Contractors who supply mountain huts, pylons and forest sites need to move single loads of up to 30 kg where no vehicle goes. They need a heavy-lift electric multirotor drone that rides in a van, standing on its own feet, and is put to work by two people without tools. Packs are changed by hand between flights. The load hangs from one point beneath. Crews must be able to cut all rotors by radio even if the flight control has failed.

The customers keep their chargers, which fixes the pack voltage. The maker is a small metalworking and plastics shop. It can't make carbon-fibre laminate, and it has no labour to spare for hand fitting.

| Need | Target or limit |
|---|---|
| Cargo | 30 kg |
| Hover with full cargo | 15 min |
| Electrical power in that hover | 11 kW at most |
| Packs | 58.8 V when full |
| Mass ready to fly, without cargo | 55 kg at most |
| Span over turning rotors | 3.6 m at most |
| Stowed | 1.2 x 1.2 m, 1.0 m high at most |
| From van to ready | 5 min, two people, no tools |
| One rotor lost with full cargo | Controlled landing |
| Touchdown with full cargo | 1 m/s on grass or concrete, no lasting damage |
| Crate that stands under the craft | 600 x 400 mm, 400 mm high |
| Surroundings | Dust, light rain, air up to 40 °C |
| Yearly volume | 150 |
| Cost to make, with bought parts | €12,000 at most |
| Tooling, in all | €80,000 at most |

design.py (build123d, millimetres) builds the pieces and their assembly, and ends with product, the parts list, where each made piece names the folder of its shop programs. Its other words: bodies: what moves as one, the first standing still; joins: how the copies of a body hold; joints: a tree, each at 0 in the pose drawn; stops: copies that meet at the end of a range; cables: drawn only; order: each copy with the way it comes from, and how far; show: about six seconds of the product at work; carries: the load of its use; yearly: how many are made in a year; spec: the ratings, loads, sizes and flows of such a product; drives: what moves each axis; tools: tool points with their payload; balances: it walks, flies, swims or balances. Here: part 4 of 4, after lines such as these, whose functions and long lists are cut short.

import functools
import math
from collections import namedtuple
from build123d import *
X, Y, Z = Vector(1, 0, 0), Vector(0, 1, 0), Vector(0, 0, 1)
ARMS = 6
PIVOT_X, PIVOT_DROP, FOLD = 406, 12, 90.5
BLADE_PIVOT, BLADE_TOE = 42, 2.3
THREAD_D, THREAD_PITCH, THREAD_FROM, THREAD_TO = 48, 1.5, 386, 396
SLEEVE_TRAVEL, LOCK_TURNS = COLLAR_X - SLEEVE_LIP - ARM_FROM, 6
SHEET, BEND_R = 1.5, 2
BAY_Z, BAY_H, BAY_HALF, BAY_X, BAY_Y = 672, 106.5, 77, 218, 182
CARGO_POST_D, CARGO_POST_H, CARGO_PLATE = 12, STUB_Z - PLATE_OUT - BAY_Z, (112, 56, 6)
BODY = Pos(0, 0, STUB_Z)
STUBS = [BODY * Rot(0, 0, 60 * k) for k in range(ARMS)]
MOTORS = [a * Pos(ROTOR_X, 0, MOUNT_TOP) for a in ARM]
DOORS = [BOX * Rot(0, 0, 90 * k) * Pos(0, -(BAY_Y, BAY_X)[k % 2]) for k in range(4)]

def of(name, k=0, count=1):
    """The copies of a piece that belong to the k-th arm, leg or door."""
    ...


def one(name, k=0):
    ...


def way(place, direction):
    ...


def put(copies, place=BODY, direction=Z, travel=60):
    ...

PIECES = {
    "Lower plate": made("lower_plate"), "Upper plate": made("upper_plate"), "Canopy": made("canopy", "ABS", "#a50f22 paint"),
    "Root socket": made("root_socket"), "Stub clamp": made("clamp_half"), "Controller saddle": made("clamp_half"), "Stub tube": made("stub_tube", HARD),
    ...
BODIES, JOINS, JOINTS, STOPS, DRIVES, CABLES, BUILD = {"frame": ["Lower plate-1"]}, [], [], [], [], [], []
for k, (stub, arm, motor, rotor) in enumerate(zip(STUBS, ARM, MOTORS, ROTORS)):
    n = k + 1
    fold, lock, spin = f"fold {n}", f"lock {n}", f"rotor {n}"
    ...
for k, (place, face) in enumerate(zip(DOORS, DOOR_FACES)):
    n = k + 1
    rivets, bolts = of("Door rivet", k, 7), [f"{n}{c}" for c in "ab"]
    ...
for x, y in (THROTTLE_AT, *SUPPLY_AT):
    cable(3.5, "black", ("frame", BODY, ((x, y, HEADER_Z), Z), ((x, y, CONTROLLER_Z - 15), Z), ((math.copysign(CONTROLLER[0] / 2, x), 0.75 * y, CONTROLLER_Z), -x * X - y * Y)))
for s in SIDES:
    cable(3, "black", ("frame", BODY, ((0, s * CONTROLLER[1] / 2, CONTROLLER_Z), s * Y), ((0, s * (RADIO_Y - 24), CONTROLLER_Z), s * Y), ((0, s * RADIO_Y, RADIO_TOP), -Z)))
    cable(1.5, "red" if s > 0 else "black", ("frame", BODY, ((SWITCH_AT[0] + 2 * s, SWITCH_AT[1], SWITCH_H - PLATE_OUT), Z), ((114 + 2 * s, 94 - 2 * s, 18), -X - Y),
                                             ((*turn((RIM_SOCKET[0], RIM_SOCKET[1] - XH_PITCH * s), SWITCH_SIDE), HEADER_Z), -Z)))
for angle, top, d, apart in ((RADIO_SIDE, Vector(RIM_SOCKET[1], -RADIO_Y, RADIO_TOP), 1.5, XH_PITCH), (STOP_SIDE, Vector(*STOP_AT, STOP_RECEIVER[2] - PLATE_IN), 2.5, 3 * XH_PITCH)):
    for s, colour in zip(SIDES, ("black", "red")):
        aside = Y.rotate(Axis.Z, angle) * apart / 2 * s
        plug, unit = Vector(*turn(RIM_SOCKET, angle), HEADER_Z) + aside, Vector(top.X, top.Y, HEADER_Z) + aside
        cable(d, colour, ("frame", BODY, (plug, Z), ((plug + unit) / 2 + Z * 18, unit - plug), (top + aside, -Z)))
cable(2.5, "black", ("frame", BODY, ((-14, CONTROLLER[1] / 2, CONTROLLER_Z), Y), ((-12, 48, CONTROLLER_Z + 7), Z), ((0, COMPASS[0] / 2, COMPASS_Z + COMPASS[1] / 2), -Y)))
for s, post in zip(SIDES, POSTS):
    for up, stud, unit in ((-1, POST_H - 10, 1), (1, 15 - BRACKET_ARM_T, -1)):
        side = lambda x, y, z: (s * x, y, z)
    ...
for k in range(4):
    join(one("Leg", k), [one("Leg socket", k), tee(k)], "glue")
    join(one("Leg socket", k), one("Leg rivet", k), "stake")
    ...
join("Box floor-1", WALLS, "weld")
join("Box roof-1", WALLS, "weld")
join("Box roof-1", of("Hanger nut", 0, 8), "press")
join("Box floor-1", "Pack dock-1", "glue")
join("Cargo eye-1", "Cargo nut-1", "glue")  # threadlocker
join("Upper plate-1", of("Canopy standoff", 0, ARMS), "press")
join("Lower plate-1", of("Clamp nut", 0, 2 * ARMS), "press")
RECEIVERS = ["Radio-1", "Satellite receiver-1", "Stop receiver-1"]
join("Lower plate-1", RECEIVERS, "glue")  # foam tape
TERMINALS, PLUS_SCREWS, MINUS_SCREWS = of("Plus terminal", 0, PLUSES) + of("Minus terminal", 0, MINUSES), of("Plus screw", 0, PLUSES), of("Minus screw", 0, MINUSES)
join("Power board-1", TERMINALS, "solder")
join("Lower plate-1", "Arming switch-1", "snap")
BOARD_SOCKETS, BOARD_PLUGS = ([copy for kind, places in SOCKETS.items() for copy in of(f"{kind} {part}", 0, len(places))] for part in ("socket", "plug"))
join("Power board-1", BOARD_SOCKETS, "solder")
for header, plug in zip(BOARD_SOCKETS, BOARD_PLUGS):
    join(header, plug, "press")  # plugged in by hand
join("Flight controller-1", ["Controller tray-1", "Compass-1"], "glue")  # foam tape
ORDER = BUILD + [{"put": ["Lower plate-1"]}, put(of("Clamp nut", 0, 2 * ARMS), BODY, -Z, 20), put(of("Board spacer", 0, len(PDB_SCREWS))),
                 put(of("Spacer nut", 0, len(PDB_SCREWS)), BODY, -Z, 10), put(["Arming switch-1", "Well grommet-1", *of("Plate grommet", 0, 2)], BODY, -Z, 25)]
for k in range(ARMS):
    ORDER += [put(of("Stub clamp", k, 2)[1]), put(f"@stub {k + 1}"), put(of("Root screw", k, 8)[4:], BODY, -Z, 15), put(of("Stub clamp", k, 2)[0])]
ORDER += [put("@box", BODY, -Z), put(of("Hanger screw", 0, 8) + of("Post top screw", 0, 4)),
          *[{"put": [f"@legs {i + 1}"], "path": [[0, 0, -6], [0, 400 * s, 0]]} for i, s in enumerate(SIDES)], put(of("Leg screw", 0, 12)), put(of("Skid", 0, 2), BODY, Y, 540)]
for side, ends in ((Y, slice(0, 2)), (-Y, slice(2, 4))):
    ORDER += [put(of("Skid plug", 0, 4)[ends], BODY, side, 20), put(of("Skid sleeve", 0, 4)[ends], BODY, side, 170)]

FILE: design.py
ORDER += [put(of("Antenna bracket", 0, 2), BODY, -Z, 15), put(of("Bracket screw", 0, 4)), put(of("Antenna post", 0, 2)), put(of("Whip antenna", 0, 2), BODY, -Z, 20),
          put(of("Satellite antenna", 0, 2)), put(RECEIVERS), put("@power"), put(of("Damper", 0, 4) + of("Board screw", 0, ARMS)),
          put(of("Pack plus lug", 0, 4) + of("Pack minus lug", 0, 4) + of("Arm fuse", 0, ARMS)), put(PLUS_SCREWS[:-ARMS] + MINUS_SCREWS[:-ARMS]),
          put("@lid"), put([c for k in range(ARMS) for c in of("Root screw", k, 8)[:4]]), put(of("Clamp bolt", 0, 2 * ARMS), BODY, Z, 70)]
for k in range(ARMS):
    ORDER += [put(f"@arm {k + 1}", STUBS[k], X, 120), put(one("Hinge pin", k), STUBS[k], Y, 45), put(one("Brake washer", k), STUBS[k], -Y, 15), put(one("Brake screw", k), STUBS[k], -Y, 25)]
# the arms' leads are drawn in through the stubs as the arms are hung, and are connected through the upper plate's well
ORDER += [put(of("Arm plus lug", 0, ARMS) + of("Arm minus lug", 0, ARMS)), put(PLUS_SCREWS[-ARMS:] + MINUS_SCREWS[-ARMS:]), put(BOARD_PLUGS),
          put("Controller tray-1"), put(of("Tray screw", 0, 4)), put("Flight controller-1"), put("Compass-1")]
for k in range(ARMS):
    ORDER += [put(f"@propeller {k + 1}", MOTORS[k], Z, 30), put(of("Hub screw", k, 4), MOTORS[k], Z, 45)]
ORDER += [put("Canopy-1", BODY, Z, 90), put(of("Canopy screw", 0, ARMS))]
for k, place in enumerate(DOORS):
    ORDER += [put(one("Battery pack", k), place, -Y, 162), {"put": [f"@door {k + 1}"], "path": [way(place, -X * 4.8), way(place, -Y * 40)]}, put(of("Wall rivet", k, 3), place, -X, 10)]

product = {
    "name": "Folding heavy-lift hexacopter",
    "yearly": 150,
    "pieces": PIECES, "bodies": BODIES, "joins": JOINS, "joints": JOINTS, "stops": STOPS, "drives": DRIVES, "cables": CABLES, "order": ORDER,
    "balances": True,
    "tools": [{"on": "Cargo eye-1", "at": [0, 0, BAY_Z - SHEET - CARGO_PLATE[2] - 36], "payload_kg": 30}],
    "carries": [{"on": ["Cargo eye-1"], "newtons": 300}],
    "show": [{"move": {f"fold {k + 1}": FOLD for k in range(ARMS)}, "seconds": 1.6},
             {"move": {f"lock {k + 1}.slide": SLEEVE_TRAVEL - LOCK_TURNS * THREAD_PITCH for k in range(ARMS)}, "seconds": 0.4},
             {"move": {f"lock {k + 1}.{how}": to for k in range(ARMS) for how, to in (("slide", SLEEVE_TRAVEL), ("turn", 360 * LOCK_TURNS))}, "seconds": 0.7},
             {"move": {f"swing {k + 1}{c}": 90 + BLADE_TOE for k in range(ARMS) for c in "ab"}, "seconds": 1},
             {"light": True, "seconds": 0.3},
             {"move": {f"rotor {k + 1}": 1800 for k in range(ARMS)}, "seconds": 2.6, "steady": True}],
    # the mass is an estimate: 27 kg empty and 17 kg of packs
    "spec": {"grams": 44000, "volts": 58.8, "watts": 11000, "run_hours": 0.25, "loads": [{"joint": "fold 1", "newton_metres": 175}]},
}
